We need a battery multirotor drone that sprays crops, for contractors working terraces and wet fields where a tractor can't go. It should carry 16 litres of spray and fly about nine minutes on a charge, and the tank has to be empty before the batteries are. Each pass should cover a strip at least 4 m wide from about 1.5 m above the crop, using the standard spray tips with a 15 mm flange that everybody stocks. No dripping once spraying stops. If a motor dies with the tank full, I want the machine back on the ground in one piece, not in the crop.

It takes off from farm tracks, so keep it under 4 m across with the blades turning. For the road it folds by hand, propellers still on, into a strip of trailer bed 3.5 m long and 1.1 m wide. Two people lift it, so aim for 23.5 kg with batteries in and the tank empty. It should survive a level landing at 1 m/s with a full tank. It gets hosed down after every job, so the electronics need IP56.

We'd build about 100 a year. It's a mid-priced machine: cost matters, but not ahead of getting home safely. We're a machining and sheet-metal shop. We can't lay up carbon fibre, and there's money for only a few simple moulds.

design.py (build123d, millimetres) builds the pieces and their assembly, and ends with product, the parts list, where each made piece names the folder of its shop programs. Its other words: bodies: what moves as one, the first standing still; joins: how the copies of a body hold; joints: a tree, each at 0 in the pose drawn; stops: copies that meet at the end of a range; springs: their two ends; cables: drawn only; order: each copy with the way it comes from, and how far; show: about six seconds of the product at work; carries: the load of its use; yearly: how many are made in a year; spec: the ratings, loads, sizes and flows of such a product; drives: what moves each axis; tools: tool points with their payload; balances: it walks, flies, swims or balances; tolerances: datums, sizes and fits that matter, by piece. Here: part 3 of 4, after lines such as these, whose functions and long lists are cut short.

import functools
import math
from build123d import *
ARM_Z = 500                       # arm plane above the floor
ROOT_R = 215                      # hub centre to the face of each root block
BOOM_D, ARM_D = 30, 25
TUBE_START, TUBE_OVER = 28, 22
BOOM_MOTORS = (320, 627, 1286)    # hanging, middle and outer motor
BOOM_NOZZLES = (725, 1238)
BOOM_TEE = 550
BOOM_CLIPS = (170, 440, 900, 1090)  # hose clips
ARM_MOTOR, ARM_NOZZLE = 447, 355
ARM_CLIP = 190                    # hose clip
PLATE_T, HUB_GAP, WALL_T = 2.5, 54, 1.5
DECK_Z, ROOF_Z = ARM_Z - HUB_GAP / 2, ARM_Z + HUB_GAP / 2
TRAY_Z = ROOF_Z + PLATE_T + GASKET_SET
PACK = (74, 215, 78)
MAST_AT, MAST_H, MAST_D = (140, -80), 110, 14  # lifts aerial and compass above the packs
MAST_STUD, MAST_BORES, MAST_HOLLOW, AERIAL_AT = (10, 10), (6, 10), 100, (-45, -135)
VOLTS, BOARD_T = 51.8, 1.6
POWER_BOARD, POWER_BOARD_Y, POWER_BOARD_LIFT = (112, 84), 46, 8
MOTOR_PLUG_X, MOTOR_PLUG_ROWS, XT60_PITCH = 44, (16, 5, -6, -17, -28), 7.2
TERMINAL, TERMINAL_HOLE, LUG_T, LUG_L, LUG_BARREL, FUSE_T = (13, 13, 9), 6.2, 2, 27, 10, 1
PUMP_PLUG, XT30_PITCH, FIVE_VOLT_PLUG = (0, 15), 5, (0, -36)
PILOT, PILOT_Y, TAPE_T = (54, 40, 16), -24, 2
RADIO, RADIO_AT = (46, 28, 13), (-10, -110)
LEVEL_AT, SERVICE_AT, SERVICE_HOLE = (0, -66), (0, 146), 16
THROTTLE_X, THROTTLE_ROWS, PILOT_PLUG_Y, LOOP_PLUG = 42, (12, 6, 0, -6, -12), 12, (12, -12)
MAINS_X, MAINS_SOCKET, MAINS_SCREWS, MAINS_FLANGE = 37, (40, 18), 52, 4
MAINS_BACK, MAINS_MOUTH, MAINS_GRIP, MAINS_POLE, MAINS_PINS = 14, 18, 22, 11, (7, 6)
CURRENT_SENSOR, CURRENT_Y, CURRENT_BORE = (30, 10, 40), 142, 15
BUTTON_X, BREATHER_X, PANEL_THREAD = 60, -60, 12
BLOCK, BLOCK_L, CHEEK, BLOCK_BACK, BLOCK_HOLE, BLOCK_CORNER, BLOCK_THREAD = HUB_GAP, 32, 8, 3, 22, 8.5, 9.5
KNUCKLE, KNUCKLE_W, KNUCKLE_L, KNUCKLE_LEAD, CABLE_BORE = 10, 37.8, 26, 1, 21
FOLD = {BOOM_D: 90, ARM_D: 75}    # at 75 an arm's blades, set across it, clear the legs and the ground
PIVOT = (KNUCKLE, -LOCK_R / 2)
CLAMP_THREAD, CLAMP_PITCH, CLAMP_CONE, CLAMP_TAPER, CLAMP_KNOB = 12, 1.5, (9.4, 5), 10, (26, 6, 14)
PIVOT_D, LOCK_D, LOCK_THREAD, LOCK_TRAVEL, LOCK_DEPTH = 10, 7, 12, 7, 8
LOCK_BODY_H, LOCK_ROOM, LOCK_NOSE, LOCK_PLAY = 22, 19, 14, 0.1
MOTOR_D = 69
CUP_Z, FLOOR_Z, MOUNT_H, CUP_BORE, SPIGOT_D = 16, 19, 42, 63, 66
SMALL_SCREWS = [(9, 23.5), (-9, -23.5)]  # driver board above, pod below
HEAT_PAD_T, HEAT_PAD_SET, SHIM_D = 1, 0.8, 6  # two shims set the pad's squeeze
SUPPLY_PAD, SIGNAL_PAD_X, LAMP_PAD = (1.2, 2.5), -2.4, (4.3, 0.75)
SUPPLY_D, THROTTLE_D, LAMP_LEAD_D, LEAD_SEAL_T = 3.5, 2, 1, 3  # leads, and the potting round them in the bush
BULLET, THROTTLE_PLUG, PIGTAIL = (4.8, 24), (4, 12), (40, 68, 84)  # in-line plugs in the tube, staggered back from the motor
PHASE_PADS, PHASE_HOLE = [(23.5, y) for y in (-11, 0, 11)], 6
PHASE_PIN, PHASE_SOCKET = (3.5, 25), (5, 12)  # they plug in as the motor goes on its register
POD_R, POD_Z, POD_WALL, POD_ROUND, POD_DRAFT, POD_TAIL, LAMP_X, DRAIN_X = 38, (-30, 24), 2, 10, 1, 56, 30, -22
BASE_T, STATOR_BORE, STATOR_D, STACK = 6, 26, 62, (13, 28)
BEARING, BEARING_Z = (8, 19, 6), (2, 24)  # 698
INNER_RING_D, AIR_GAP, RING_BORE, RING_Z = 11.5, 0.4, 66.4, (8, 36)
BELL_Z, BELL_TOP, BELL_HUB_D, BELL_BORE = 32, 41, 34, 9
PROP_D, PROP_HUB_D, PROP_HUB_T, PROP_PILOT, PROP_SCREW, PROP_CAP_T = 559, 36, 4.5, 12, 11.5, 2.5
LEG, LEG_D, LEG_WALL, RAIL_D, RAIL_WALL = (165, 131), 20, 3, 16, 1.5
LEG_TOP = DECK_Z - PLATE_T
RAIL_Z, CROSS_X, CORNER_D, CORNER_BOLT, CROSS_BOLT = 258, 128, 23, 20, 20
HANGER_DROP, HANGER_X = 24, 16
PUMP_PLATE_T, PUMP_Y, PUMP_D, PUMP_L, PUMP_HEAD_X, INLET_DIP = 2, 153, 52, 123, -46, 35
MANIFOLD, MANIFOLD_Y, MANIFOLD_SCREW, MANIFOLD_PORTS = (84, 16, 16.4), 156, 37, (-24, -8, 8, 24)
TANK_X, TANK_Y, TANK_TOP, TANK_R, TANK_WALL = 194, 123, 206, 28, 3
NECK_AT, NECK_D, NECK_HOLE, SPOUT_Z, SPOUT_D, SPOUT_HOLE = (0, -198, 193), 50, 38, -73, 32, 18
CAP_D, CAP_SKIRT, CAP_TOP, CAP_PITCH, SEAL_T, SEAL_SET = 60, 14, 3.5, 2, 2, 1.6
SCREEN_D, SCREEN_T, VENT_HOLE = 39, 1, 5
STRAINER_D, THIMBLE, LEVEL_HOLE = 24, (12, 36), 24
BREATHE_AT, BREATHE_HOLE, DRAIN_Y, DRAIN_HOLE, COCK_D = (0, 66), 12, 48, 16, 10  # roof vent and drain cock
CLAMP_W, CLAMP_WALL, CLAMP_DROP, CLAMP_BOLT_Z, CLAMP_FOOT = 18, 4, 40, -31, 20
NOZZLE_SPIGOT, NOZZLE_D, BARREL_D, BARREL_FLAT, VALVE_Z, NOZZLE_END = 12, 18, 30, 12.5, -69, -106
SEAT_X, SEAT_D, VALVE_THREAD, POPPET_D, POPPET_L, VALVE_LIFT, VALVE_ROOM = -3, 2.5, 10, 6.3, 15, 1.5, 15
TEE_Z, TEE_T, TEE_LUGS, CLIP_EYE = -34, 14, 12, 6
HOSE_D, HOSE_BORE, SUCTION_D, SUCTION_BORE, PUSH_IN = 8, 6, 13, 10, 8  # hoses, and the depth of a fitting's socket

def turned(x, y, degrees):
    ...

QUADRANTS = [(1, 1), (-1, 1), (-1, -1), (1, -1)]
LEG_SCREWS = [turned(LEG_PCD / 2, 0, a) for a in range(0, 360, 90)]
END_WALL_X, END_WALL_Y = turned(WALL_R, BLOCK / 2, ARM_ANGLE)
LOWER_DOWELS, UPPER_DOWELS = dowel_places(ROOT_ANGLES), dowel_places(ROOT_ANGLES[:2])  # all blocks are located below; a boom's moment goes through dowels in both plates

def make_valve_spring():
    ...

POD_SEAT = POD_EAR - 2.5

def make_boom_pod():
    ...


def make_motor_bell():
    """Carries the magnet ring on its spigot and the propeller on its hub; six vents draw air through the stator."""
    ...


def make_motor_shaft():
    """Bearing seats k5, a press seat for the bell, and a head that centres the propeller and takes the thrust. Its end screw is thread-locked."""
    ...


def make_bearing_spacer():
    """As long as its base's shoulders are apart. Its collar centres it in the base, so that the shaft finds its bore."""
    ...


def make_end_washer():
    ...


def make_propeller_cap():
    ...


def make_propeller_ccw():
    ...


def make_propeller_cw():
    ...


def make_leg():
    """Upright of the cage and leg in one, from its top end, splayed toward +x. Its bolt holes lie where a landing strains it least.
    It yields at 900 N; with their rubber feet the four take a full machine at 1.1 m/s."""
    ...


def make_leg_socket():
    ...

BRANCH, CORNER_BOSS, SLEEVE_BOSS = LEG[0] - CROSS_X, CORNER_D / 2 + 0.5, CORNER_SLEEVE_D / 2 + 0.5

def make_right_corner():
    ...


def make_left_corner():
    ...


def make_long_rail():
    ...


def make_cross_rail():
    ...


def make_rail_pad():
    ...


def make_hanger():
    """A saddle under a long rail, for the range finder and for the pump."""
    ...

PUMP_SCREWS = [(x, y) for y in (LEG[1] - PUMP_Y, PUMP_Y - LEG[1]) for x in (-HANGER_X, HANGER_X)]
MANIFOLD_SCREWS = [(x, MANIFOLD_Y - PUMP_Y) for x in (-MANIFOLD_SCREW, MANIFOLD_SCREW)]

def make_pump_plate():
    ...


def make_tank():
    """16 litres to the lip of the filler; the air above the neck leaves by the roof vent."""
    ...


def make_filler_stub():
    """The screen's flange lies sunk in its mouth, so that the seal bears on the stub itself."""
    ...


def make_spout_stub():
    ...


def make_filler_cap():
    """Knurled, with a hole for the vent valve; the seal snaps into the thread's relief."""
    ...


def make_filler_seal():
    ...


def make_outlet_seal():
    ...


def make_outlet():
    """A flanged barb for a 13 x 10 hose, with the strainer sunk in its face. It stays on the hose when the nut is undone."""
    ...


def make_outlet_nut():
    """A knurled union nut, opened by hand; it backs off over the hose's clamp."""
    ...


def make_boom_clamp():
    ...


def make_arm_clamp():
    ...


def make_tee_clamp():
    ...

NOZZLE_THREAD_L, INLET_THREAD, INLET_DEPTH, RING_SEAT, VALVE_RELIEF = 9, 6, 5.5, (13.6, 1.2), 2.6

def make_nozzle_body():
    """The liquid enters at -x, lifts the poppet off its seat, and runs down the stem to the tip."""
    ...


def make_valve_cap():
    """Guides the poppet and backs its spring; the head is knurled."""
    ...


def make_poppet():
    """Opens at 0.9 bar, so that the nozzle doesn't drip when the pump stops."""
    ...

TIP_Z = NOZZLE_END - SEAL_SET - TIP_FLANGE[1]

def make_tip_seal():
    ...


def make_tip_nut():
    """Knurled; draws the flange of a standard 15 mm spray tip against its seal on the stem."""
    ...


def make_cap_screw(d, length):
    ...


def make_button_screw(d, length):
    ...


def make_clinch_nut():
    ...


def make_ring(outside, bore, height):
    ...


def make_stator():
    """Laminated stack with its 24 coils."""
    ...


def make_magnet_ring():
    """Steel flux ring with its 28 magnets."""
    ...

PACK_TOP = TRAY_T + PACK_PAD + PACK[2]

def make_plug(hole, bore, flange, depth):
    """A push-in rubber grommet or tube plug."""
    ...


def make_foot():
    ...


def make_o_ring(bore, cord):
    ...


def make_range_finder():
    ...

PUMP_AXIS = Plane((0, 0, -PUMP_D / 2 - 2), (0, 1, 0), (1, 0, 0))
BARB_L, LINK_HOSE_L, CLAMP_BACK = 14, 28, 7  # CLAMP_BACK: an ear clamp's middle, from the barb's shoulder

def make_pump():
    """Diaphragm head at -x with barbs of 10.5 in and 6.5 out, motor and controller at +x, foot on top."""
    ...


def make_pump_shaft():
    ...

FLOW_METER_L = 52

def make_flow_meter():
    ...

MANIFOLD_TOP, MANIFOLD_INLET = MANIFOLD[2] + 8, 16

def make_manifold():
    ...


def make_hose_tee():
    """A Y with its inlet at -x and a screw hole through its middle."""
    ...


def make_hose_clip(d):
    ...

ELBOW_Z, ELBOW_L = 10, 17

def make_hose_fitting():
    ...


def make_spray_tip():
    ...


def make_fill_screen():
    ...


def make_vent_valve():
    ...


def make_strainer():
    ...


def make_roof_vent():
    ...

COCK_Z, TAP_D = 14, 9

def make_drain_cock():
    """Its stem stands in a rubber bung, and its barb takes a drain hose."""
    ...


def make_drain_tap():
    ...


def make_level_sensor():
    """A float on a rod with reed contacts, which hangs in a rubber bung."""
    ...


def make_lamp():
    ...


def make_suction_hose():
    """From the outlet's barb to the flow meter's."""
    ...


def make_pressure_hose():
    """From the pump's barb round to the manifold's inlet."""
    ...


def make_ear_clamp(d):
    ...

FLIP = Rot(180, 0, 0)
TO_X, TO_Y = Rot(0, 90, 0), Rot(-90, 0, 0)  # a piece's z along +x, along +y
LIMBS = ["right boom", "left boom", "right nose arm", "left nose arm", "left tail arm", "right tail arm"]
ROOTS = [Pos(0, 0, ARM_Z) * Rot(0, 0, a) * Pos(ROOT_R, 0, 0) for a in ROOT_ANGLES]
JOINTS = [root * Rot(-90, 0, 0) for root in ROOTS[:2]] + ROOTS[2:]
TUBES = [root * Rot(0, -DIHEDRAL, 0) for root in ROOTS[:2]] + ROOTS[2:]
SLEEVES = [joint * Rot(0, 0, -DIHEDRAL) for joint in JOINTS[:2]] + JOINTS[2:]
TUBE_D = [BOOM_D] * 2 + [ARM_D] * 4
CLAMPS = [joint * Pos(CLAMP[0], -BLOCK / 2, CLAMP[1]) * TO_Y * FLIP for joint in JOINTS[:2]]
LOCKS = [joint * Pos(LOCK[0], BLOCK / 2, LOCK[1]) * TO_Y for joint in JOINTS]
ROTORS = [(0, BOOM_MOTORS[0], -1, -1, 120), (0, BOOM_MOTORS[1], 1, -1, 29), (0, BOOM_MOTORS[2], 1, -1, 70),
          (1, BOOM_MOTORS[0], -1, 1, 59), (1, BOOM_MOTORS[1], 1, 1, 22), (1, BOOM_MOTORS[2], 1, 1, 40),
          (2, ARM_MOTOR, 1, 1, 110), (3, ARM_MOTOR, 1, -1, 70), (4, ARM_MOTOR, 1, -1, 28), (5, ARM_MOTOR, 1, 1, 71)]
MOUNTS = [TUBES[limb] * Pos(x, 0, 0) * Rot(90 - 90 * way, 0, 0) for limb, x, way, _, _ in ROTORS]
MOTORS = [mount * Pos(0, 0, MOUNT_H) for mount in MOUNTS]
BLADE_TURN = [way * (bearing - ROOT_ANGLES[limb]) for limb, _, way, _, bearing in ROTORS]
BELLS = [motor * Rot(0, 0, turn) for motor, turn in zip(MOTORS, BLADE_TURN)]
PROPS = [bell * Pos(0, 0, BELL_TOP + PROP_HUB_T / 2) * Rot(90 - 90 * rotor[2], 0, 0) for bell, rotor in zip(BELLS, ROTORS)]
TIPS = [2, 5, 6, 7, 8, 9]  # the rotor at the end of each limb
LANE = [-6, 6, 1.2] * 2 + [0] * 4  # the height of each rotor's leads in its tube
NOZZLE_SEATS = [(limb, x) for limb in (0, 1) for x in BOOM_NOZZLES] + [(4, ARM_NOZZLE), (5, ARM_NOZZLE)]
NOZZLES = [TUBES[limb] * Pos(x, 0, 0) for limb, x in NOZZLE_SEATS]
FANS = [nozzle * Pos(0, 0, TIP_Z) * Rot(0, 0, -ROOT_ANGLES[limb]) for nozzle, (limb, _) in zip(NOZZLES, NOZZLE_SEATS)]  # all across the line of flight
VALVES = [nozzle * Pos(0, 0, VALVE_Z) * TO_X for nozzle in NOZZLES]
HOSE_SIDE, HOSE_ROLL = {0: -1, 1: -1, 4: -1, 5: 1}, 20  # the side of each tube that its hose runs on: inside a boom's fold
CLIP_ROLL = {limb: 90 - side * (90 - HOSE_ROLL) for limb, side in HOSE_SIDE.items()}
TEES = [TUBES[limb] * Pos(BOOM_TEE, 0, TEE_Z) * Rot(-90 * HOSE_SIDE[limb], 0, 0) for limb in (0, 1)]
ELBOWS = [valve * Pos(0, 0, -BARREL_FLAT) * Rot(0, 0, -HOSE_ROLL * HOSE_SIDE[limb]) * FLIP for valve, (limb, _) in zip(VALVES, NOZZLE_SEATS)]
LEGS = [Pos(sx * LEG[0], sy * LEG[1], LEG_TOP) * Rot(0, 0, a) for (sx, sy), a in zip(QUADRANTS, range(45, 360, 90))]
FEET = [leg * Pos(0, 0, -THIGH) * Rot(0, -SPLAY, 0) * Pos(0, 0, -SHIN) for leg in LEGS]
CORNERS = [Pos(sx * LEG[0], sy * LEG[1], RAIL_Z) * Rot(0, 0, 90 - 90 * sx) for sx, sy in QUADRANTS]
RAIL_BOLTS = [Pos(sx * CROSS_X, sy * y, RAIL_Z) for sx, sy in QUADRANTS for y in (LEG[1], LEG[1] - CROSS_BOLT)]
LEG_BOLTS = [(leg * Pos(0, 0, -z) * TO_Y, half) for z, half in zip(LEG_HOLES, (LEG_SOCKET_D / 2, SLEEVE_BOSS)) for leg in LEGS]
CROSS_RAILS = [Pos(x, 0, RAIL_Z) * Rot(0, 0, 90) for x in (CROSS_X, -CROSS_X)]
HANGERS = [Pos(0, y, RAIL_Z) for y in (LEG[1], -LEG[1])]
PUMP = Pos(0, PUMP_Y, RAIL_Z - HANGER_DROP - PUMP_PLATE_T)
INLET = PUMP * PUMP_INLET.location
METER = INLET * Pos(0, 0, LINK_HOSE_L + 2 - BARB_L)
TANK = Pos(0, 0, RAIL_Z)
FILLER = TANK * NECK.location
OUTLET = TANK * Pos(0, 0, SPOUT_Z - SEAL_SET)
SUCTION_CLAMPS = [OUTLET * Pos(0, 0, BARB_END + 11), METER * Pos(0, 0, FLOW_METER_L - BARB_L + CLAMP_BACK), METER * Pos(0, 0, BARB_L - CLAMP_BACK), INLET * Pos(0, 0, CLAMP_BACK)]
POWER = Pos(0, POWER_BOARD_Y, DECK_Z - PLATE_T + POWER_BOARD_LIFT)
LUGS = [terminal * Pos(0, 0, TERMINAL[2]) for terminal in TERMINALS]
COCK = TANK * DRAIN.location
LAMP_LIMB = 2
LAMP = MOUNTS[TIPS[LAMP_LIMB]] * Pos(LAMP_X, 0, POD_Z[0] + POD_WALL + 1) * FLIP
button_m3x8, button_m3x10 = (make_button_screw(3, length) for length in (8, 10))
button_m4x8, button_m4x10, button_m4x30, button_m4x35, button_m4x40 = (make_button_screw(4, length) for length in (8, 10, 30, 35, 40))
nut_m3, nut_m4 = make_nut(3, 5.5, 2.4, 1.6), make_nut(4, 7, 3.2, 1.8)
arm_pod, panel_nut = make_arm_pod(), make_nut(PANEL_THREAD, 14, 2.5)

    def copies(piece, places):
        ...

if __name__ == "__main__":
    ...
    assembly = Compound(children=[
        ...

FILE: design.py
        *copies(make_ring(PHASE_SOCKET[0], PHASE_PIN[0] - 0.02, PHASE_SOCKET[1]), [mount * Pos(*at, FLOOR_Z + HEAT_PAD_SET + BOARD_T) for mount in MOUNTS for at in PHASE_PADS]),  # Phase socket
        *copies(make_stator(), MOTORS),  # Stator
        *copies(make_ring(BEARING[1], INNER_RING_D + 0.6, BEARING[2]), [motor * Pos(0, 0, z) for motor in MOTORS for z in BEARING_Z]),  # Outer ring
        *copies(make_ring(INNER_RING_D, BEARING[0], BEARING[2]), [motor * Pos(0, 0, z) for motor in MOTORS for z in BEARING_Z]),  # Inner ring
        *copies(make_bearing_spacer(), [motor * Pos(0, 0, BEARING_Z[0] + BEARING[2]) for motor in MOTORS]),  # Bearing spacer
        *copies(make_motor_shaft(), BELLS),  # Motor shaft
        *copies(make_motor_bell(), BELLS),  # Motor bell
        *copies(make_magnet_ring(), BELLS),  # Magnet ring
        *copies(make_end_washer(), MOTORS),  # End washer
        *copies(button_m4x10, [motor * FLIP for motor in MOTORS]),  # End screw
        *copies(make_propeller_ccw(), [place for place, rotor in zip(PROPS, ROTORS) if rotor[3] > 0]),  # Propeller ccw
        *copies(make_propeller_cw(), [place for place, rotor in zip(PROPS, ROTORS) if rotor[3] < 0]),  # Propeller cw
        *copies(make_propeller_cap(), [bell * Pos(0, 0, BELL_TOP + PROP_HUB_T) for bell in BELLS]),  # Propeller cap
        *copies(make_button_screw(4, 16), [bell * Pos(x, 0, BELL_TOP + PROP_HUB_T + PROP_CAP_T) for bell in BELLS for x in (-PROP_SCREW, PROP_SCREW)]),  # Propeller screw
        *copies(make_boom_pod(), [MOUNTS[k] for k in TIPS[:2]]),  # Boom pod
        MOUNTS[TIPS[LAMP_LIMB]] * arm_pod,  # Lamp pod-1
        *copies(arm_pod, [MOUNTS[k] for k in TIPS[3:]]),  # Arm pod
        *copies(button_m3x10, [MOUNTS[k] * Pos(*at, POD_SEAT) * FLIP for k in TIPS for at in SMALL_SCREWS]),  # Pod screw
        LAMP * make_lamp(),  # Lamp-1
        *copies(make_boom_clamp(), NOZZLES[:4]),  # Boom clamp
        *copies(make_arm_clamp(), NOZZLES[4:]),  # Arm clamp
        *copies(make_cap_screw(3, 25), [nozzle * Pos(0, CLAMP_FOOT / 2, CLAMP_BOLT_Z) * TO_Y for nozzle in NOZZLES]),  # Nozzle screw
        *copies(nut_m3, [nozzle * Pos(0, -CLAMP_FOOT / 2, CLAMP_BOLT_Z) * TO_Y * FLIP for nozzle in NOZZLES]),  # Nozzle nut
        *copies(make_nozzle_body(), NOZZLES),  # Nozzle body
        *copies(make_poppet(), [valve * Pos(0, 0, SEAT_X) for valve in VALVES]),  # Poppet
        *copies(make_valve_spring(), [valve * Pos(0, 0, SEAT_X + POPPET_L) for valve in VALVES]),  # Valve spring
        *copies(make_o_ring(VALVE_THREAD, 1.5), [valve * Pos(0, 0, BARREL_FLAT - RING_SEAT[1] / 2) for valve in VALVES]),  # Valve ring
        *copies(make_valve_cap(), [valve * Pos(0, 0, BARREL_FLAT) for valve in VALVES]),  # Valve cap
        *copies(make_hose_fitting(), ELBOWS),  # Hose fitting
        *copies(make_tip_seal(), [nozzle * Pos(0, 0, NOZZLE_END - SEAL_SET) for nozzle in NOZZLES]),  # Tip seal
        *copies(make_spray_tip(), FANS),  # Spray tip
        *copies(make_tip_nut(), [nozzle * Pos(0, 0, TIP_Z) for nozzle in NOZZLES]),  # Tip nut
        *copies(make_tee_clamp(), [tube * Pos(BOOM_TEE, 0, 0) for tube in TUBES[:2]]),  # Tee clamp
        *copies(make_hose_tee(), [tube * Pos(BOOM_TEE, side * (TEE_LUGS + TEE_T) / 2, TEE_Z) for tube, side in zip(TUBES, (HOSE_SIDE[0], HOSE_SIDE[1]))]),  # Hose tee
        *copies(make_cap_screw(3, 35), [tee * Pos(0, 0, TEE_LUGS / 2 + TEE_T) for tee in TEES]),  # Tee screw
        *copies(nut_m3, [tee * Pos(0, 0, -TEE_LUGS / 2) * FLIP for tee in TEES]),  # Tee nut

        *copies(make_hose_clip(BOOM_D), [TUBES[limb] * Pos(x, 0, 0) * Rot(CLIP_ROLL[limb], 0, 0) for limb in (0, 1) for x in BOOM_CLIPS]),  # Boom clip
        *copies(make_hose_clip(ARM_D), [TUBES[limb] * Pos(ARM_CLIP, 0, 0) * Rot(CLIP_ROLL[limb], 0, 0) for limb in (4, 5)]),  # Arm clip
        *copies(make_leg(), LEGS),  # Leg
        *copies(make_foot(), FEET),  # Foot
        *copies(make_leg_socket(), LEGS),  # Leg socket
        *copies(button_m3x8, [Pos(sx * LEG[0] + x, sy * LEG[1] + y, DECK_Z) for sx, sy in QUADRANTS for x, y in LEG_SCREWS]),  # Leg socket screw
        *copies(make_right_corner(), CORNERS[0::2]),  # Right corner
        *copies(make_left_corner(), CORNERS[1::2]),  # Left corner
        *copies(make_long_rail(), HANGERS),  # Long rail
        *copies(make_cross_rail(), CROSS_RAILS),  # Cross rail
        *copies(make_rail_pad(), CROSS_RAILS),  # Rail pad
        *copies(button_m4x30, [bolt * Pos(0, 0, CORNER_BOSS) for bolt in RAIL_BOLTS]),  # Rail bolt
        *copies(nut_m4, [bolt * Pos(0, 0, -CORNER_BOSS) * FLIP for bolt in RAIL_BOLTS]),  # Rail nut
        *copies(button_m4x35, [bolt * Pos(0, 0, half) for bolt, half in LEG_BOLTS]),  # Leg bolt
        *copies(nut_m4, [bolt * Pos(0, 0, -half) * FLIP for bolt, half in LEG_BOLTS]),  # Leg nut
        *copies(make_hanger(), HANGERS),  # Hanger
        *copies(button_m4x40, [hanger * Pos(x, 0, RAIL_D / 2) for hanger in HANGERS for x in (-HANGER_X, HANGER_X)]),  # Hanger screw
        HANGERS[1] * Pos(0, 0, -HANGER_DROP) * make_range_finder(),  # Range finder-1
        PUMP * make_pump_plate(),  # Pump plate-1
        *copies(make_clinch_nut(), [PUMP * Pos(*at, 0) * FLIP for at in MANIFOLD_SCREWS]),  # Manifold nut
        PUMP * make_pump(),  # Pump-1
        PUMP * make_pump_shaft(),  # Pump shaft-1
        *copies(button_m4x10, [PUMP * Pos(*at, PUMP_PLATE_T) for at in PUMP_SCREWS[2:]]),  # Pump screw
        INLET * Pos(0, 0, 1) * make_ring(SUCTION_D, SUCTION_BORE, LINK_HOSE_L),  # Inlet hose-1
        METER * make_flow_meter(),  # Flow meter-1
        Pos(0, MANIFOLD_Y, RAIL_Z - HANGER_DROP) * make_manifold(),  # Manifold-1
        *copies(make_cap_screw(3, 20), [PUMP * Pos(*at, PUMP_PLATE_T + MANIFOLD[2]) for at in MANIFOLD_SCREWS]),  # Manifold screw
        TANK * make_tank(),  # Tank-1
        FILLER * make_filler_stub(),  # Filler stub-1
        TANK * Pos(0, 0, SPOUT_Z) * FLIP * make_spout_stub(),  # Spout stub-1
        TANK * Pos(*LEVEL_AT, TANK_TOP) * make_level_sensor(),  # Level sensor-1
        TANK * Pos(*LEVEL_AT, TANK_TOP) * make_plug(LEVEL_HOLE, 7.6, 30, 8),  # Sensor bung-1
        FILLER * Pos(0, 0, -SCREEN_T) * make_fill_screen(),  # Fill screen-1
        FILLER * Pos(0, 0, SEAL_SET - SEAL_T) * make_filler_seal(),  # Filler seal-1
        FILLER * Pos(0, 0, SEAL_SET) * make_filler_cap(),  # Filler cap-1
        FILLER * Pos(0, 0, SEAL_SET + CAP_TOP) * make_vent_valve(),  # Vent valve-1
        OUTLET * Pos(0, 0, -SCREEN_T) * make_strainer(),  # Strainer-1
        OUTLET * make_outlet_seal(),  # Outlet seal-1
        OUTLET * make_outlet(),  # Outlet-1
        OUTLET * make_outlet_nut(),  # Outlet nut-1
        TANK * Pos(*BREATHE_AT, TANK_TOP) * make_roof_vent(),  # Roof vent-1
        COCK * make_plug(DRAIN_HOLE, COCK_D - 0.4, DRAIN_HOLE + 6, 5),  # Drain bung-1
        COCK * make_drain_cock(),  # Drain cock-1
        COCK * make_drain_tap(),  # Drain tap-1
        OUTLET * make_suction_hose(),  # Suction hose-1
        *copies(make_ear_clamp(SUCTION_D), SUCTION_CLAMPS),  # Suction clamp
        PUMP * make_pressure_hose(),  # Pressure hose-1
        PUMP * PUMP_AXIS.location * Pos(0, 0, -PUMP_L / 2 - CLAMP_BACK) * make_ear_clamp(HOSE_D),  # Pressure clamp-1
    ])


# ---------------------------------------------------------------- Names and directions
X, Y, Z = (1, 0, 0), (0, 1, 0), (0, 0, 1)
BACK, LEFT, BELOW = (-1, 0, 0), (0, -1, 0), (0, 0, -1)
BOOM_TIP = BOOM_MOTORS[-1] + TUBE_OVER


def of(kind, index=0, each=1):
    """The copies of a piece that belong to the index-th of their owners."""
    return [f"{kind}-{index * each + n + 1}" for n in range(each)]


def one(kind, index=0):
    return f"{kind}-{index + 1}"


def sized(kind, index, on_booms):
    """Booms and arms have a piece each of this kind; the booms' come first."""
    return one(f"Boom {kind}", index) if index < on_booms else one(f"Arm {kind}", index - on_booms)


def point(place, x=0, y=0, z=0):
    return [round(v, 3) for v in (place * Pos(x, y, z)).position]


def way(place, direction):
    return [round(v, 5) for v in (place * Pos(*direction)).position - place.position]


def propeller_of(k):
    hand = ROTORS[k][3]
    return one("Propeller ccw" if hand > 0 else "Propeller cw", sum(rotor[3] == hand for rotor in ROTORS[:k]))


def rotors_on(limb):
    return [k for k, rotor in enumerate(ROTORS) if rotor[0] == limb]


def nozzles_on(limb):
    return [k for k, seat in enumerate(NOZZLE_SEATS) if seat[0] == limb]


def socket_of(limb):
    return sized("socket", limb, 2)


def lead_seal_of(k):
    lamp = TIPS[LAMP_LIMB]
    return "Lamp lead seal-1" if k == lamp else one("Lead seal", k - (k > lamp))


def pod_of(limb):
    return one("Boom pod", limb) if limb < 2 else "Lamp pod-1" if limb == LAMP_LIMB else one("Arm pod", limb - 3)


def clips_on(limb):
    return of("Boom clip", limb, len(BOOM_CLIPS)) if limb < 2 else of("Arm clip", limb - 4) if limb > 3 else []


# ---------------------------------------------------------------- Bodies and joins
def limb_copies(limb):
    names = [sized(kind, limb, 2) for kind in ("tube", "plug")] + [socket_of(limb), pod_of(limb), one("Key screw", limb)]
    names += of("Pinch screw", limb, 2) + of("Pod screw", limb, 2) + of("Pivot bush", limb, 2) + [one("Fold liner", limb)] + clips_on(limb)
    for k in rotors_on(limb):
        names += [sized("mount", k, 6), sized("cap", k, 6), lead_seal_of(k)] + of("Motor screw", k, 4)
        names += [name for kind in ("Phase grommet", "Phase pin", "Phase socket") for name in of(kind, k, 3)]
        names += [one(kind, k) for kind in ("Cable bush", "Heat pad", "Driver board", "Motor base", "Stator", "Cup ring", "Throttle plug")]
        names += [name for kind in ("Saddle screw", "Driver shim", "Driver screw", "Outer ring", "Supply bullet") for name in of(kind, k, 2)]
    for k in nozzles_on(limb):
        names += [sized("clamp", k, 4)] + [one(kind, k) for kind in ("Nozzle screw", "Nozzle nut", "Nozzle body", "Valve spring", "Valve ring",
                                                                      "Valve cap", "Hose fitting", "Tip seal", "Spray tip", "Tip nut")]
    if limb < 2:
        names += [one(kind, limb) for kind in ("Tee clamp", "Hose tee", "Tee screw", "Tee nut", "Clamp seat")]
    return names + (["Lamp-1"] if limb == LAMP_LIMB else [])


def rotor_copies(k):
    kinds = ("Motor shaft", "Motor bell", "Magnet ring", "Bearing spacer", "End washer", "End screw", "Propeller cap")
    return [one(kind, k) for kind in kinds] + of("Inner ring", k, 2) + of("Propeller screw", k, 2) + [propeller_of(k)]


BODIES = {"hub": ["Lower plate-1"], "pump shaft": ["Pump shaft-1"], "filler cap": ["Filler cap-1", "Filler seal-1", "Vent valve-1"], "drain tap": ["Drain tap-1"],
          **{f"{name} clamp": [one("Clamp screw", limb)] for limb, name in enumerate(LIMBS[:2])},
          **{name: limb_copies(limb) for limb, name in enumerate(LIMBS)},
          **{f"{name} lock": [one("Lock pin", limb), one("Lock knob", limb)] for limb, name in enumerate(LIMBS)},
          **{f"rotor {k + 1}": rotor_copies(k) for k in range(len(ROTORS))},
          **{f"poppet {k + 1}": [one("Poppet", k)] for k in range(len(NOZZLES))}}

JOINS = [*[[name, "Battery tray-1", "glue"] for name in ["Battery pad-1", *of("Edge pad", 0, 4)]], *[[name, "Battery-1", "glue"] for name in of("Edge pad", 2, 2)],
         ["Pilot pad-1", "Lower plate-1", "glue"], ["Flight controller-1", "Pilot pad-1", "glue"],
         ["Radio receiver-1", "Lower plate-1", "glue"], ["Satellite receiver-1", "Mast-1", "glue"],
         *[[one("Battery plug", k), one("Battery socket", k), "press"] for k in (0, 1)],  # held by its sprung contacts, and pulled out by hand
         *[[name, "Power board-1", "solder"] for name in of("Battery terminal", 0, 4)], *[[name, "Nose wall-1", "press"] for name in of("Socket nut", 0, 4)],
         *[[one("Side seam", k), one("Side wall", k), "glue"] for k in range(4)], ["End seam-1", "Nose wall-1", "glue"], ["End seam-2", "Tail wall-1", "glue"],
         *[[name, sized("block", k // 2 % len(LIMBS), 2), "press"] for k, name in enumerate(of("Block dowel", 0, len(LOWER_DOWELS + UPPER_DOWELS)))],
         *[[name, "Lower plate-1", "press"] for name in of("Block dowel", 0, 12)], *[[name, "Upper plate-1", "press"] for name in of("Block dowel", 3, 4)],
         *[[one("Clamp seat", limb), socket_of(limb), "press"] for limb in (0, 1)],
         ["Filler stub-1", "Tank-1", "weld"], ["Spout stub-1", "Tank-1", "weld"],  # spin welds
         ["Level sensor-1", "Sensor bung-1", "press"], ["Sensor bung-1", "Tank-1", "press"], ["Filler seal-1", "Filler cap-1", "snap"],
         ["Vent valve-1", "Filler cap-1", "press"], ["Roof vent-1", "Tank-1", "press"], ["Drain bung-1", "Tank-1", "press"], ["Drain cock-1", "Drain bung-1", "press"],
         ["Current sensor-1", "Lower plate-1", "glue"],
         *[["Suction hose-1", name, "press"] for name in ("Outlet-1", "Flow meter-1")], *[[name, "Suction hose-1", "clamp"] for name in of("Suction clamp", 0, 2)],
         *[["Inlet hose-1", name, "press"] for name in ("Pump-1", "Flow meter-1")], *[[name, "Inlet hose-1", "clamp"] for name in of("Suction clamp", 1, 2)],
         ["Pressure hose-1", "Pump-1", "press"], ["Pressure clamp-1", "Pressure hose-1", "clamp"],
         ["Pressure hose-1", "Manifold-1", "press"],  # the fitting's collet bites the hose
         *[[name, "Lower plate-1", "press"] for name in of("Board standoff", 0, 8) + of("Deck grommet", 0, 2)],
         *[[name, "Pump plate-1", "press"] for name in of("Manifold nut", 0, 2)],  # nuts and standoffs clinch, grommets snap in by a groove
         *[[name, "Lower plate-1", "glue"] for name in of("Tank pad", 0, 2)],
         *[[one("Rail pad", k), one("Cross rail", k), "press"] for k in (0, 1)],
         *[[one("Foot", k), one("Leg", k), "press"] for k in range(4)],
         *[[one("Tee clamp", limb), one("Boom tube", limb), "clamp"] for limb in (0, 1)],
         ["Lamp-1", "Lamp pod-1", "glue"]]
for limb in range(len(LIMBS)):
    tube = sized("tube", limb, 2)
    JOINS += [[socket_of(limb), tube, "clamp"], [sized("plug", limb, 2), tube, "press"], [one("Root grommet", limb), sized("block", limb, 2), "press"]]
    JOINS += [[name, tube, "clamp"] for name in clips_on(limb) + [sized("clamp", k, 4) for k in nozzles_on(limb)]]
    JOINS += [[name, socket_of(limb), "press"] for name in [one("Fold liner", limb), *of("Pivot bush", limb, 2)]]
    for k in rotors_on(limb):
        JOINS.append([lead_seal_of(k), one("Cable bush", k), "glue"])
        for pin, grommet, socket in zip(*(of(kind, k, 3) for kind in ("Phase pin", "Phase grommet", "Phase socket"))):
            JOINS += [[pin, grommet, "press"], [socket, one("Driver board", k), "solder"], [pin, socket, "press"]]  # the last by its sprung contact
        JOINS += [[sized("mount", k, 6), tube, "clamp"], [sized("cap", k, 6), tube, "clamp"], [one("Cable bush", k), sized("mount", k, 6), "press"],
                  [one("Stator", k), one("Motor base", k), "glue"], [one("Magnet ring", k), one("Motor bell", k), "glue"],
                  [one("Motor shaft", k), one("Motor bell", k), "press"]]
        JOINS += [[ring, one("Motor base", k), "press"] for ring in of("Outer ring", k, 2) + of("Phase grommet", k, 3)]
        JOINS += [[ring, one("Motor shaft", k), "press"] for ring in of("Inner ring", k, 2)]


# ---------------------------------------------------------------- Axes
def blades_along_tube(k):
    return {f"rotor {k + 1}": (90 - BLADE_TURN[k]) % 180 - 90}


def parked(k):
    """For the road a boom's blades lie along it, and an arm's across it."""
    return {name: along + 90 * (ROTORS[k][0] > 1) for name, along in blades_along_tube(k).items()}


CLAMP_TURN = 1440


def freed(limb):
    """What moves before a limb folds: its lock is pulled and its innermost propeller parked. A boom is unclamped too, and swings over a folded arm."""
    first = {f"{LIMBS[limb]} lock": LOCK_TRAVEL, **parked(rotors_on(limb)[0])}
    arm = {0: 5, 1: 3}.get(limb)
    return {**freed(arm), f"{LIMBS[arm]} fold": FOLD[ARM_D], f"{LIMBS[limb]} clamp": CLAMP_TURN, **first} if arm else first


AXES = [{"name": "pump", "type": "hinge", "on": "hub", "moves": "pump shaft", "at": point(PUMP * PUMP_AXIS.location), "axis": X},
        {"name": "filler", "type": "screw", "on": "hub", "moves": "filler cap", "at": point(FILLER), "axis": way(FILLER, Z),
         "pitch": CAP_PITCH, "range": [0, 2520], "comes_out": True},
        {"name": "drain", "type": "hinge", "on": "hub", "moves": "drain tap", "at": point(COCK, z=COCK_Z), "axis": X, "range": [0, 90], "holds_by": ["Drain tap-1", "Drain cock-1"]},
        *[{"name": f"{name} clamp", "type": "screw", "on": "hub", "moves": f"{name} clamp", "at": point(clamp), "axis": way(clamp, Z),
           "pitch": CLAMP_PITCH, "range": [0, CLAMP_TURN], "comes_out": True} for name, clamp in zip(LIMBS, CLAMPS)]]
STOPS, SPRINGS = [], []
# A lock holds its limb at both stops. In flight thrust keeps an arm on its stop; a boom is wedged there by its clamp screw, and its lock is the safety catch
for limb, name in enumerate(LIMBS):
    socket, block, pin, housing = socket_of(limb), sized("block", limb, 2), one("Lock pin", limb), one("Lock body", limb)
    AXES += [{"name": f"{name} lock", "type": "slide", "on": "hub", "moves": f"{name} lock", "at": point(LOCKS[limb]), "axis": way(LOCKS[limb], Z), "range": [0, LOCK_TRAVEL]},
             {"name": f"{name} fold", "type": "hinge", "on": "hub", "moves": name, "at": point(JOINTS[limb], PIVOT[0], 0, PIVOT[1]), "axis": way(JOINTS[limb], Y),
              "range": [0, FOLD[TUBE_D[limb]]], "after": freed(limb), "holds_by": [pin, socket]}]
    STOPS += [{"joint": f"{name} fold", "at": at, "between": [socket, block]} for at in (0, FOLD[TUBE_D[limb]])]
    STOPS += [{"joint": f"{name} lock", "at": 0, "between": [one("Lock knob", limb), housing]}, {"joint": f"{name} lock", "at": LOCK_TRAVEL, "between": [pin, housing]}]
    SPRINGS.append({"copy": one("Lock spring", limb), "from": [f"{name} lock", point(LOCKS[limb])], "to": ["hub", point(LOCKS[limb], z=LOCK_ROOM)]})
for k, rotor in enumerate(ROTORS):
    AXES.append({"name": f"rotor {k + 1}", "type": "hinge", "on": LIMBS[rotor[0]], "moves": f"rotor {k + 1}", "at": point(MOTORS[k], z=STACK[0]), "axis": way(MOTORS[k], Z)})
for k, (limb, _) in enumerate(NOZZLE_SEATS):
    name, back = f"drip valve {k + 1}", SEAT_X + POPPET_L
    AXES.append({"name": name, "type": "slide", "on": LIMBS[limb], "moves": f"poppet {k + 1}", "at": point(VALVES[k]), "axis": way(VALVES[k], Z),
                 "range": [0, VALVE_LIFT], "holds_by": "load"})
    STOPS += [{"joint": name, "at": at, "between": [one("Poppet", k), one(kind, k)]} for at, kind in ((0, "Nozzle body"), (VALVE_LIFT, "Valve cap"))]
    SPRINGS.append({"copy": one("Valve spring", k), "from": [f"poppet {k + 1}", point(VALVES[k], z=back)], "to": [LIMBS[limb], point(VALVES[k], z=back + VALVE_ROOM)]})

# 130 rpm/V gives 0.073 N m/A: 22 A rated, 38 A peak, 5100 rpm under load.
# With 6 % lost where discs overlap and on the tubes, ten rotors lift 750 N at peak, 1.8 times the weight with a full tank.
# A boom's second bending mode lies near the lightest hover speed, so propellers are bought balanced and each bell is balanced with its ring.
DRIVES = [{"joint": f"rotor {k + 1}", "by": [one("Stator", k), one("Magnet ring", k)], "rated": 1.6, "peak": 2.8, "speed": 30600} for k in range(len(ROTORS))]
DRIVES.append({"joint": "pump", "by": ["Pump-1", "Pump shaft-1"], "rated": 0.15, "peak": 0.3, "speed": 18000})


# ---------------------------------------------------------------- Order of assembly
def put(names, direction=None, travel=30, place=Pos(), **more):
    step = {"put": [names] if isinstance(names, str) else names, **more}
    return {**step, "from": way(place, direction), "travel": travel} if direction else step


def group(name, steps, direction, travel, place=Pos()):
    return [{"group": name, "steps": steps}, put(f"@{name}", direction, travel, place)]


def motor_steps(k):
    at = MOTORS[k]
    lower, upper = zip(of("Outer ring", k, 2), of("Inner ring", k, 2))
    bell = [put(one("Motor bell", k)), put(one("Motor shaft", k), Z, 45, at), put(one("Magnet ring", k), BELOW, 40, at)]
    return [put(one("Motor base", k)), put(list(lower), BELOW, 15, at), put(one("Bearing spacer", k), Z, 25, at), put(list(upper), Z, 10, at),
            put(of("Phase grommet", k, 3), Z, 10, at), put(of("Phase pin", k, 3), Z, 30, at), put(one("Stator", k), Z, 25, at),
            *group(f"bell {k + 1}", bell, Z, 35, at), put(one("End washer", k), BELOW, 10, at), put(one("End screw", k), BELOW, 15, at)]


def power_unit_steps(k):
    """The board's short leads are potted in the bush. They are plugged to the limb's loom outside the tube's hole, and the plugs pushed back in."""
    at = MOUNTS[k]
    board = [put(one("Driver board", k)), put(of("Phase socket", k, 3), Z, 10, at)]
    unit = [put(sized("mount", k, 6)), *[put(of(kind, k, each), Z, 35, at) for kind, each in (("Cable bush", 1), ("Heat pad", 1), ("Driver shim", 2))],
            *group(f"driver {k + 1}", board, Z, 35, at), put(of("Driver screw", k, 2), Z, 35, at), put(lead_seal_of(k), in_place="poured"), put(one("Cup ring", k), Z, 10, at),
            *group(f"motor {k + 1}", motor_steps(k), Z, 22, at), put(of("Motor screw", k, 4), BELOW, 50, at)]
    return [put([*of("Supply bullet", k, 2), one("Throttle plug", k)], in_place="threaded"),
            *group(f"power unit {k + 1}", unit, Z, 25, at), put(sized("cap", k, 6), BELOW, 20, at), put(of("Saddle screw", k, 2), BELOW, 25, at)]


def nozzle_steps(k):
    at = NOZZLES[k]
    nozzle = [put(one("Nozzle body", k)), put(one("Hose fitting", k), BACK, 10, at), put(one("Valve ring", k), X, 10, at),
              *group(f"valve {k + 1}", [put(one("Valve cap", k)), put(one("Valve spring", k), BACK, 30, at), put(one("Poppet", k), BACK, 15, at)], X, 20, at),
              put(one("Tip seal", k), BELOW, 10, at), put(one("Spray tip", k), BELOW, 10, at), put(one("Tip nut", k), BELOW, 30, at)]
    return [*group(f"nozzle {k + 1}", nozzle, BELOW, 25, at), put(one("Nozzle screw", k), Y, 30, at), put(one("Nozzle nut", k), LEFT, 10, at)]


def limb_steps(limb):
    at, joint, tip = TUBES[limb], JOINTS[limb], BOOM_TIP if limb < 2 else ARM_MOTOR + TUBE_OVER
    rings = clips_on(limb) + [sized("clamp", k, 4) for k in nozzles_on(limb)] + ([one("Tee clamp", limb)] if limb < 2 else [])
    near, far = of("Pivot bush", limb, 2)
    socket = [put(socket_of(limb)), put([near, one("Clamp seat", limb)] if limb < 2 else near, LEFT, 14, joint), put(far, Y, 14, joint), put(one("Fold liner", limb), BACK, 14, at)]
    steps = [put(sized("tube", limb, 2)), *group(f"{LIMBS[limb]} socket", socket, BACK, 70, at), put(one("Key screw", limb), BELOW, 15, SLEEVES[limb]),
             put(of("Pinch screw", limb, 2), Y, 30, SLEEVES[limb]), *([put(rings, X, tip, at)] if rings else []), put(sized("plug", limb, 2), X, 15, at)]
    steps += [step for k in rotors_on(limb) for step in power_unit_steps(k)]
    steps += group("lamp pod", [put(pod_of(limb)), put("Lamp-1", Z, 65)], BELOW, 60, at) if limb == LAMP_LIMB else [put(pod_of(limb), BELOW, 60, at)]
    steps += [put(of("Pod screw", limb, 2), BELOW, 35, at)] + [step for k in nozzles_on(limb) for step in nozzle_steps(k)]
    if limb < 2:
        steps += [put(one("Hose tee", limb), Z, 20, TEES[limb]), put(one("Tee screw", limb), Z, 40, TEES[limb]), put(one("Tee nut", limb), BELOW, 15, TEES[limb])]
    lock = [put(one("Lock body", limb)), put(one("Lock spring", limb), LEFT, 35, joint), put(one("Lock pin", limb), LEFT, 45, joint), put(one("Lock knob", limb), Y, 12, joint)]
    return [*group(LIMBS[limb], steps, X, 65, joint), put(one("Pivot pin", limb), LEFT, 58, joint), put(one("Pivot washer", limb), Y, 8, joint), put(one("Pivot screw", limb), Y, 14, joint),
            *group(f"{LIMBS[limb]} lock", lock, Y, 18, joint), *([put(one("Clamp screw", limb), LEFT, 18, joint)] if limb < 2 else [])]


HUB_STEPS = [
    put("Lower plate-1"), put(of("Board standoff", 0, 8), BELOW, 12), put(of("Deck grommet", 0, 2), Z, 10),
    put(of("Post", 0, 6), Z, 10), put(of("Post screw", 0, 6), BELOW, 12), put(of("Leg socket", 0, 4), BELOW, 10), put(of("Leg socket screw", 0, 16), Z, 12),
    put([sized("block", limb, 2) for limb in range(6)], Z, 10), put(of("Block dowel", 0, 12), BELOW, 14), put(of("Block screw", 0, 24), BELOW, 14),
    *[put(one("Root grommet", limb), BACK, 10, ROOTS[limb]) for limb in range(6)],
    put(of("Side wall", 0, 4), Z, 60),
    *group("nose panel", [put("Nose wall-1"), put(of("Socket nut", 0, 4), LEFT, 10)], Z, 60), put("Current sensor-1", Z, 60),
    *group("tail panel", [put("Tail wall-1"), put(["Arming button-1", "Hub breather-1"], LEFT, 20), put(["Button nut-1", "Breather nut-1"], Y, 20)], Z, 60),
    *group("roof", [put("Upper plate-1"), put(["Mast-1", "Aerial-1"], Z, 15), put(["Mast nut-1", "Aerial nut-1"], BELOW, 12), put("Satellite receiver-1", Z, 10)], Z, 15),
    put(of("Block dowel", 3, 4), Z, 14), put(of("Block screw", 1, 24), Z, 14), put(of("Side seam", 0, 4) + of("End seam", 0, 2), in_place="poured"), put(of("Tank pad", 0, 2), BELOW, 10),
    put("Radio receiver-1", path=[[0, 0, 15], [0, 40, 0], [0, 0, 50]]), put("Stop board-1", Z, 60), put(of("Stop board screw", 0, 4), Z, 60),
    *group("power board", [put("Power board-1"), put(of("Battery terminal", 0, 4), Z, 10)], Z, 60), put(of("Power board screw", 0, 4), Z, 60),
    put(of("Battery socket", 0, 2), Y, 20), put(of("Socket screw", 0, 4), Y, 12), put(of("Battery lug", 0, 4), path=[[0, 0, 8], [0, -20, 0], [0, 0, 50]]),
    put("Battery fuse-1", Z, 50), put(of("Terminal screw", 0, 4), Z, 50),
    put("Pilot pad-1", Z, 60), put("Flight controller-1", Z, 60)]

TANK_STEPS = [put("Tank-1"), put("Filler stub-1", Z, 10, FILLER), put("Spout stub-1", BELOW, 10),
              *group("level sensor", [put("Level sensor-1"), put("Sensor bung-1", Z, 15)], Z, 230), put("Fill screen-1", Z, 45, FILLER),
              put("Roof vent-1", Z, 20), put("Drain bung-1", Z, 10, COCK), put(["Drain cock-1", "Drain tap-1"], Z, 14, COCK),
              *group("outlet", [put("Outlet-1"), put("Strainer-1", Z, 20), put("Outlet seal-1", Z, 40)], BELOW, 40), put("Outlet nut-1", BELOW, 45)]

ORDER = [
    put("Long rail-1"), put("Right corner-1", X, 45), put("Left corner-1", BACK, 45),
    *[step for k in (0, 1) for step in group(f"cross rail {k + 1}", [put(one("Cross rail", k)), put(one("Rail pad", k), Y, 210)], LEFT, 25)],
    *group("tail rail", [put("Long rail-2"), put("Left corner-2", X, 45), put("Right corner-2", BACK, 45)], LEFT, 25),
    put(of("Rail bolt", 0, 8), Z, 35), put(of("Rail nut", 0, 8), BELOW, 12), put(of("Leg", 0, 4), BELOW, 250),
    *[step for k in range(4) for step in (put(one("Leg bolt", k + 4), Y, 35, LEGS[k]), put(one("Leg nut", k + 4), LEFT, 10, LEGS[k]), put(one("Foot", k), BELOW, 25, FEET[k]))],
    put(of("Hanger", 0, 2), BELOW, 10), put("Range finder-1", BELOW, 10),
    *group("pump", [put(["Pump-1", "Pump shaft-1"]), put("Inlet hose-1", Z, 16, INLET), put(of("Suction clamp", 1, 2), Z, 30, INLET), put("Flow meter-1", Z, 16, INLET),
                    *group("pump plate", [put("Pump plate-1"), put(of("Manifold nut", 0, 2), BELOW, 10)], Z, 10), put(of("Pump screw", 0, 2), Z, 14),
                    put("Manifold-1", Z, 10), put(of("Manifold screw", 0, 2), Z, 25)], BELOW, 40),
    put(of("Hanger screw", 0, 4), Z, 45), *group("tank", TANK_STEPS, Z, 320),
    # The hoses are bent in and pushed on with their clamps already round them, which are then crimped
    put(["Suction hose-1", "Pressure hose-1"], in_place="threaded"), put([*of("Suction clamp", 0, 2), "Pressure clamp-1"], in_place="threaded"),
    *group("hub", HUB_STEPS, Z, 45),
    *[step for k in range(4) for step in (put(one("Leg bolt", k), Y, 35, LEGS[k]), put(one("Leg nut", k), LEFT, 10, LEGS[k]))],
    *[step for limb in range(len(LIMBS)) for step in limb_steps(limb)],
    put("Hatch gasket-1", Z, 10), put("Battery tray-1", Z, 90), put(of("Post screw", 1, 6), Z, 35), put("Battery pad-1", Z, 30), put(of("Edge pad", 0, 4), Z, 30),
    *group("pack", [put("Battery-1"), put(of("Edge pad", 2, 2), BACK, 10)], Z, 30), put("Battery-2", Z, 90), put(of("Strap", 0, 2), in_place="threaded"), put(of("Battery plug", 0, 2), Y, 20),
    *group("filler cap", [put("Filler cap-1"), put("Filler seal-1", BELOW, 20, FILLER), put("Vent valve-1", Z, 15, FILLER)], Z, 16, FILLER),
    *[put(names, Z, 20, MOUNTS[k]) for k in range(len(ROTORS)) for names in (propeller_of(k), one("Propeller cap", k), of("Propeller screw", k, 2))]]


# ---------------------------------------------------------------- Cables and hoses
def lead(d, finish, *corners):
    """A cable along straight runs between corners (body, point), bent round each at a little over three diameters."""
    spots = [Vector(*at) for _, at in corners]
    runs = [(b - a).normalized() for a, b in zip(spots, spots[1:])]
    through = [(corners[0][0], spots[0], runs[0])]
    for (body, _), spot, before, after in zip(corners[1:], spots[1:], runs, runs[1:]):
        cut = 3.15 * d * math.tan(math.radians(before.get_angle(after) / 2))
        through += [(body, spot - before * cut, before), (body, spot + after * cut, after)] if cut > 0.3 else [(body, spot, after)]
    through.append((corners[-1][0], spots[-1], runs[-1]))
    return {"d": d, "finish": finish, "through": [[body, [round(v, 2) for v in at], [round(v, 4) for v in to]] for body, at, to in through]}


def hub(*spots):
    return [("hub", at) for at in spots]


def on(limb, place, *spots):
    return [(LIMBS[limb], point(place, *at)) for at in spots]


RED, BLACK, GREY, HOSE = "red rubber", "black rubber", "grey rubber", "clear"
POWER_TOP, PILOT_Z = point(POWER)[2] + BOARD_T, DECK_Z + TAPE_T + 8
PLUG_ROW = [3, 2, 1, 3, 2, 1, 0, 0, 4, 4]    # each rotor's plug on the power board
# A limb's leads are one loom in a stiff braided sleeve from the hub to the knuckle. It slides 35 through the root grommet as the limb folds, and is pushed back into a bow in the hub; the sleeve is left out
SLACK_X, SLACK_Y = 122, [88, 88, 92, 92, -45, -45]


def rotor_leads(k):
    """Plus, minus and throttle from the hub to their plugs and on to a driver board, and the stator's three ends down to their pins."""
    limb, station, up, _, _ = ROTORS[k]
    root, tube, mount, side = ROOTS[limb], TUBES[limb], MOUNTS[k], math.copysign(1, point(MOUNTS[k])[0])
    row, board = POWER_BOARD_Y + MOTOR_PLUG_ROWS[PLUG_ROW[k]], FLOOR_Z + HEAT_PAD_SET

    def plugged(d, finish, start, x, y, back, length):
        z = LANE[k] - x * up
        loom = [*hub(*start, (side * SLACK_X, SLACK_Y[limb] + 3 * y, ARM_Z + LANE[k] - 3 * x), point(root, -62, y * up, z), point(root, -BLOCK_L - 3, y * up, z)),
                *on(limb, tube, (KNUCKLE_L, y * up, z), (station - back, y * up, z))]
        return [lead(d, finish, *loom), lead(d, finish, *on(limb, tube, (station - back + length, y * up, z), (station + x, y * up, z)), *on(limb, mount, (x, y, board)))]

    leads = []
    for pole, finish, back in zip((1, -1), (RED, BLACK), PIGTAIL):
        x, z = side * (MOTOR_PLUG_X - pole * XT60_PITCH / 2), ARM_Z + 6 + 2 * pole
        leads += plugged(SUPPLY_D, finish, [(x, row, POWER_TOP), (x, row, z), (side * 84, row, z)], SUPPLY_PAD[0], pole * SUPPLY_PAD[1], back, BULLET[1])
    x, port = side * THROTTLE_X, LEVEL_AT[1] + THROTTLE_ROWS[PLUG_ROW[k]]
    leads += plugged(THROTTLE_D, GREY, [(x, port, POWER_TOP), (x, port, ARM_Z - 4), (side * 84, port, ARM_Z - 4)], SIGNAL_PAD_X, 0, PIGTAIL[2], THROTTLE_PLUG[1])
    return leads + [lead(2.4, BLACK, *on(limb, mount, (*at, MOUNT_H + BASE_T + 3), (*at, MOUNT_H + STACK[0] - 3))) for at in PHASE_PADS]


def lamp_leads(limb):
    x = LAMP_PAD[0]
    return [lead(LAMP_LEAD_D, finish, *on(limb, MOUNTS[TIPS[limb]], (LAMP_X, y, POD_Z[0] + POD_WALL + 5), (LAMP_X, y, 0), (x, y, 0), (x, y, FLOOR_Z + HEAT_PAD_SET)))
            for y, finish in ((LAMP_PAD[1], RED), (-LAMP_PAD[1], BLACK))]


PACK_Z, PACK_END, PLUG_Y = TRAY_Z + PACK_TOP - 14, PACK[1] / 2, END_WALL_Y + WALL_T / 2 + MAINS_MOUTH + MAINS_GRIP
PILOT_NOSE, PILOT_TAIL = PILOT_Y + PILOT[1] / 2, PILOT_Y - PILOT[1] / 2
UNDER = LEG_TOP - 4.7  # the hoses pass between tank and hub
PUMP_Z = point(PUMP * PUMP_AXIS.location)[2]


def service_lead(d, finish, start, offset, *end):
    """From the hub down through the deck grommet ahead of the tank."""
    x, y = SERVICE_AT[0] + offset[0], SERVICE_AT[1] + offset[1]
    return lead(d, finish, *hub(*start, (x, y, start[-1][2]), (x, y, RAIL_Z + 50), *end))


def supply_leads():
    """Each pack to its plug, each socket to two lugs on the power board, and the pump's pair."""
    leads, back = [], END_WALL_Y + WALL_T / 2 - MAINS_BACK
    for lug, (side, pole) in zip(LUGS, ((1, 1), (1, -1), (-1, 1), (-1, -1))):
        x, finish = side * MAINS_X + pole * MAINS_POLE, RED if pole > 0 else BLACK
        leads += [lead(8, finish, *hub((x, PACK_END, PACK_Z), (x, PLUG_Y + 28, PACK_Z), (x, PLUG_Y + 28, ARM_Z), (x, PLUG_Y, ARM_Z))),
                  lead(8, finish, *hub((x, back, ARM_Z), (x, CURRENT_Y - 6, ARM_Z), point(lug, 0, LUG_L + 8, LUG_T + 2), point(lug, 0, LUG_L, LUG_T + 2)))]
    for side, finish in ((1, RED), (-1, BLACK)):
        x, y = PUMP_PLUG[0] + side * XT30_PITCH / 2, POWER_BOARD_Y + PUMP_PLUG[1]
        leads.append(service_lead(2.4, finish, [(x, y, POWER_TOP), (x, y, ARM_Z + 4)], (1.5 * side, 3), (80, 176 + 1.5 * side, RAIL_Z), (80, PUMP_Y + 8 + 1.5 * side, PUMP_Z), (PUMP_L / 2, PUMP_Y + 8 + 1.5 * side, PUMP_Z)))
    return leads

def signal_leads():
    five, top, roof = (FIVE_VOLT_PLUG[0], POWER_BOARD_Y + FIVE_VOLT_PLUG[1]), DECK_Z + TAPE_T + PILOT[2], ROOF_Z - 12
    radio_z, radar_z = DECK_Z + RADIO[2] / 2, RAIL_Z - HANGER_DROP - 14
    over, loop_x, loop_y, pulses = top - 2, LOOP_PLUG[0], LEVEL_AT[1] + LOOP_PLUG[1], (0, LEVEL_AT[1] + PILOT_PLUG_Y)
    return [
        lead(3, GREY, *hub((*five, POWER_TOP), (*five, ARM_Z + 6), (0, PILOT_NOSE - 6, ARM_Z + 6), (0, PILOT_NOSE - 6, top))),
        lead(3, BLACK, *hub((PILOT[0] / 2, PILOT_Y, PILOT_Z), (90, PILOT_Y, PILOT_Z), (*MAST_AT, PILOT_Z), (*MAST_AT, ROOF_Z + PLATE_T + MAST_H))),
        lead(3, GREY, *hub((*pulses, POWER_TOP), (*pulses, ARM_Z + 6), (0, PILOT_TAIL + 8, ARM_Z + 6), (0, PILOT_TAIL + 8, top))),
        lead(2, GREY, *hub((-loop_x, loop_y, POWER_TOP), (-loop_x, loop_y, ARM_Z), (-loop_x, RADIO_AT[1], ARM_Z), (-loop_x, RADIO_AT[1], DECK_Z + RADIO[2]))),
        lead(2, GREY, *hub((20, PILOT_NOSE - 6, top), (20, PILOT_NOSE - 6, roof + 6), (MAINS_X + MAINS_POLE, 100, roof + 6), (MAINS_X + MAINS_POLE, CURRENT_Y - CURRENT_SENSOR[1] / 2, roof - 4))),
        *[lead(1.5, core, *hub((x, PILOT_TAIL, over), (x, loop_y - 6, over), (x, RADIO_AT[1] + RADIO[1] / 2, PILOT_Z))) for x, core in ((-18, RED), (-20, BLACK), (-22, GREY))],
        lead(1.5, BLACK, *hub((RADIO_AT[0] - RADIO[0] / 2, RADIO_AT[1], radio_z), (AERIAL_AT[0], RADIO_AT[1], radio_z), (*AERIAL_AT, radio_z + 10), (*AERIAL_AT, ROOF_Z + PLATE_T - 8))),
        lead(2.5, GREY, *hub((loop_x, loop_y, POWER_TOP), (loop_x, loop_y, ARM_Z), (BUTTON_X - 12, -125, ARM_Z), (BUTTON_X, -135, ARM_Z), (BUTTON_X, 15.25 - END_WALL_Y, ARM_Z))),
        lead(2.5, GREY, *hub((14, PILOT_TAIL, over), (8, LEVEL_AT[1] + 8, over + 2), (*LEVEL_AT, over + 2), (*LEVEL_AT, RAIL_Z + TANK_TOP + 2.5))),
        service_lead(2, GREY, [(-8, PILOT_NOSE - 6, top), (-8, PILOT_NOSE - 6, roof)], (3, -1), (76, 176, RAIL_Z), (76, PUMP_Y, PUMP_Z), (PUMP_L / 2, PUMP_Y, PUMP_Z)),
        service_lead(2, GREY, [(-14, PILOT_NOSE - 6, top), (-14, PILOT_NOSE - 6, roof)], (0, -3), (-80, 146, RAIL_Z + 12), (-80, 146, RAIL_Z - 20), point(METER, -34, 0, FLOW_METER_L / 2), point(METER, -12, 0, FLOW_METER_L / 2)),
        service_lead(2.5, BLACK, [(-20, PILOT_NOSE - 6, top), (-20, PILOT_NOSE - 6, roof)], (-3, -1), (-100, 146, RAIL_Z + 12), (-100, 146, RAIL_Z - 14), (-90, 90, RAIL_Z - 16), (-90, -100, RAIL_Z - 16), (-40, -LEG[1], radar_z), (-23, -LEG[1], radar_z))]


def hoses():
    """From the manifold over the tank's shoulders to each boom's tee and to each tail nozzle."""
    lines, base = [], RAIL_Z - HANGER_DROP

    def drop(k):
        return on(NOZZLE_SEATS[k][0], ELBOWS[k], (-78, 0, ELBOW_Z), (-ELBOW_L, 0, ELBOW_Z))

    for limb, port in ((0, 3), (1, 0), (4, 1), (5, 2)):
        x, side, tube, s = MANIFOLD_PORTS[port], math.copysign(1, MANIFOLD_PORTS[port]), TUBES[limb], HOSE_SIDE[limb]
        y, z = turned(TUBE_D[limb] / 2 + CLIP_EYE, 0, CLIP_ROLL[limb])
        lane, rise = (140, 300) if limb < 2 else (130, 330)
        climb = hub((x, MANIFOLD_Y, base + MANIFOLD_TOP), (x, MANIFOLD_Y, rise), (side * (lane - 10), 140, UNDER - 50), (side * (lane - 10), 132, UNDER))

        def clip(station):
            return (station - 14, y, z), (station + 14, y, z)

        if limb > 1:
            lines.append(lead(HOSE_D, HOSE, *climb, *hub((side * (lane - 10), -100, UNDER), (side * 132, -134, UNDER - 4), point(ROOTS[limb], 0, s * 32, UNDER - 4 - ARM_Z)),
                              *on(limb, tube, (64, s * 32, UNDER - 4 - ARM_Z), (120, s * 26, -6), *clip(ARM_CLIP)), *drop(limb)))
            continue
        tee_y, wide = s * (TEE_LUGS + TEE_T) / 2, s * (MOTOR_D / 2 + 5)
        lines += [lead(HOSE_D, HOSE, *climb, *hub((side * (lane - 6), -side * 70, UNDER), (side * ROOT_R, -side * 42, UNDER - 3)),
                       *on(limb, tube, (90, s * 38, z), *clip(BOOM_CLIPS[0]), (BOOM_MOTORS[0] - 40, wide, z + 6), (BOOM_MOTORS[0] + 40, wide, z + 6), *clip(BOOM_CLIPS[1]),
                           (BOOM_TEE - 72, s * 24, 0), (BOOM_TEE - 34, tee_y, TEE_Z), (BOOM_TEE - 18, tee_y, TEE_Z))),
                  lead(HOSE_D, HOSE, *on(limb, tube, (BOOM_TEE + 18, tee_y, TEE_Z - 7), (BOOM_TEE + 34, tee_y, TEE_Z - 7), (BOOM_MOTORS[1] - 6, wide, 2), (BOOM_MOTORS[1] + 30, wide, 4)), *drop(2 * limb)),
                  lead(HOSE_D, HOSE, *on(limb, tube, (BOOM_TEE + 18, tee_y, TEE_Z + 7), (BOOM_TEE + 32, tee_y, TEE_Z + 7), (BOOM_MOTORS[1] - 14, wide + 8 * s, 10), (BOOM_NOZZLES[0], wide, 13),
                                         *clip(BOOM_CLIPS[2]), *clip(BOOM_CLIPS[3])), *drop(2 * limb + 1))]
    return lines


# Rails: 51.8 V from two 7-cell 20 Ah packs, each on its own anti-spark plug (the isolators), put in series by the 200 A fuse on the power board; 115 A in hover and 290 A for seconds;
#   5 V 1 A from the power board's converter to the flight controller, which feeds every sensor and the radio;
#   12 V and 3.3 V on each driver board for its gate driver, processor and lamp.
# Rotors 1 to 10: a 40 A fuse and an XT60 outlet each on the power board, and a twisted 2.5 mm2 pair (29 A peak) to two bullets, plus and minus of opposite sex, in the tube by the motor;
#   a throttle lead from the stop board to a plug beside them, and on to the driver's optocoupler; three pins from the driver to the stator. No brakes or encoders: the boards read back EMF.
# Pump: XT30 outlet (2 A, fused) to its own controller, and a pulse lead from the flight controller.
# Current sensor, flow meter, level sensor, range finder, satellite receiver, radio: one lead each to the flight controller. Lamp: to its driver board.
# A grey or black sensor, button or throttle lead is one sheath round its supply, ground and signal cores; the plugs on the hub's boards and units are left out
# Stop: all ten optocouplers return through the latching arming button and a relay of the radio receiver, in series on the stop board. Either one, opened, takes the pulses away
#   whatever the flight controller does, and each driver brakes its rotor. The button only allows a start, which is given by radio from a distance. The pump stops on disarming.
CABLES = [*[cable for k in range(len(ROTORS)) for cable in rotor_leads(k)], *lamp_leads(LAMP_LIMB), *supply_leads(), *signal_leads(), *hoses()]


# ---------------------------------------------------------------- Product
def made(name, material, finish, **more):
    return {name: {"folder": name.lower().replace(" ", "_"), "material": material, "finish": finish, **more}}


def bought(name, what, finish=None, material=None, grams=None, **more):
    given = {"finish": finish, "material": material, "grams": grams}
    return {name: {"bought": what, **{key: value for key, value in given.items() if value}, **more}}


def thread(male, d, pitch, start, end):
    return {"male": male, "d": d, "pitch": pitch, "from": list(start), "to": list(end)}


def spin(turns, park=False):
    """Every rotor's angle after so many turns its own way."""
    return {name: 360 * turns * up * hand + park * rest for k, (_, _, up, hand, _) in enumerate(ROTORS) for name, rest in parked(k).items()}


def valves(lift):
    return {f"drip valve {k + 1}": lift for k in range(len(NOZZLES))}


def locks(pull):
    return {f"{name} lock": pull for name in LIMBS}


SHOW = [{"light": True, "seconds": 0.2}, {"move": spin(1), "seconds": 0.8, "steady": True},
        {"move": {**spin(2), "pump": 720, **valves(VALVE_LIFT)}, "seconds": 0.5, "steady": True},
        {"move": {**spin(8), "pump": 4320}, "seconds": 2.5, "steady": True},
        {"move": {**spin(9, park=True), **valves(0), **locks(LOCK_TRAVEL), **{f"{name} clamp": CLAMP_TURN for name in LIMBS[:2]}}, "seconds": 0.8},
        {"move": {f"{name} fold": FOLD[ARM_D] for name in LIMBS[2:]}, "seconds": 1}, {"move": {f"{name} fold": FOLD[BOOM_D] for name in LIMBS[:2]}, "seconds": 1.2},
        {"move": locks(0), "seconds": 0.2}]


ALU, HARD_ALU, SHEET_ALU = "aluminium 6061-T6", "aluminium 7075-T6", "aluminium 5052-H32"
STAINLESS, ACETAL = "stainless steel 303", "acetal (POM)"
PIN_STEEL = "stainless steel 420"
DARK, PLASTIC, YELLOW = "black anodised", "black plastic", "#e8a81c plastic"
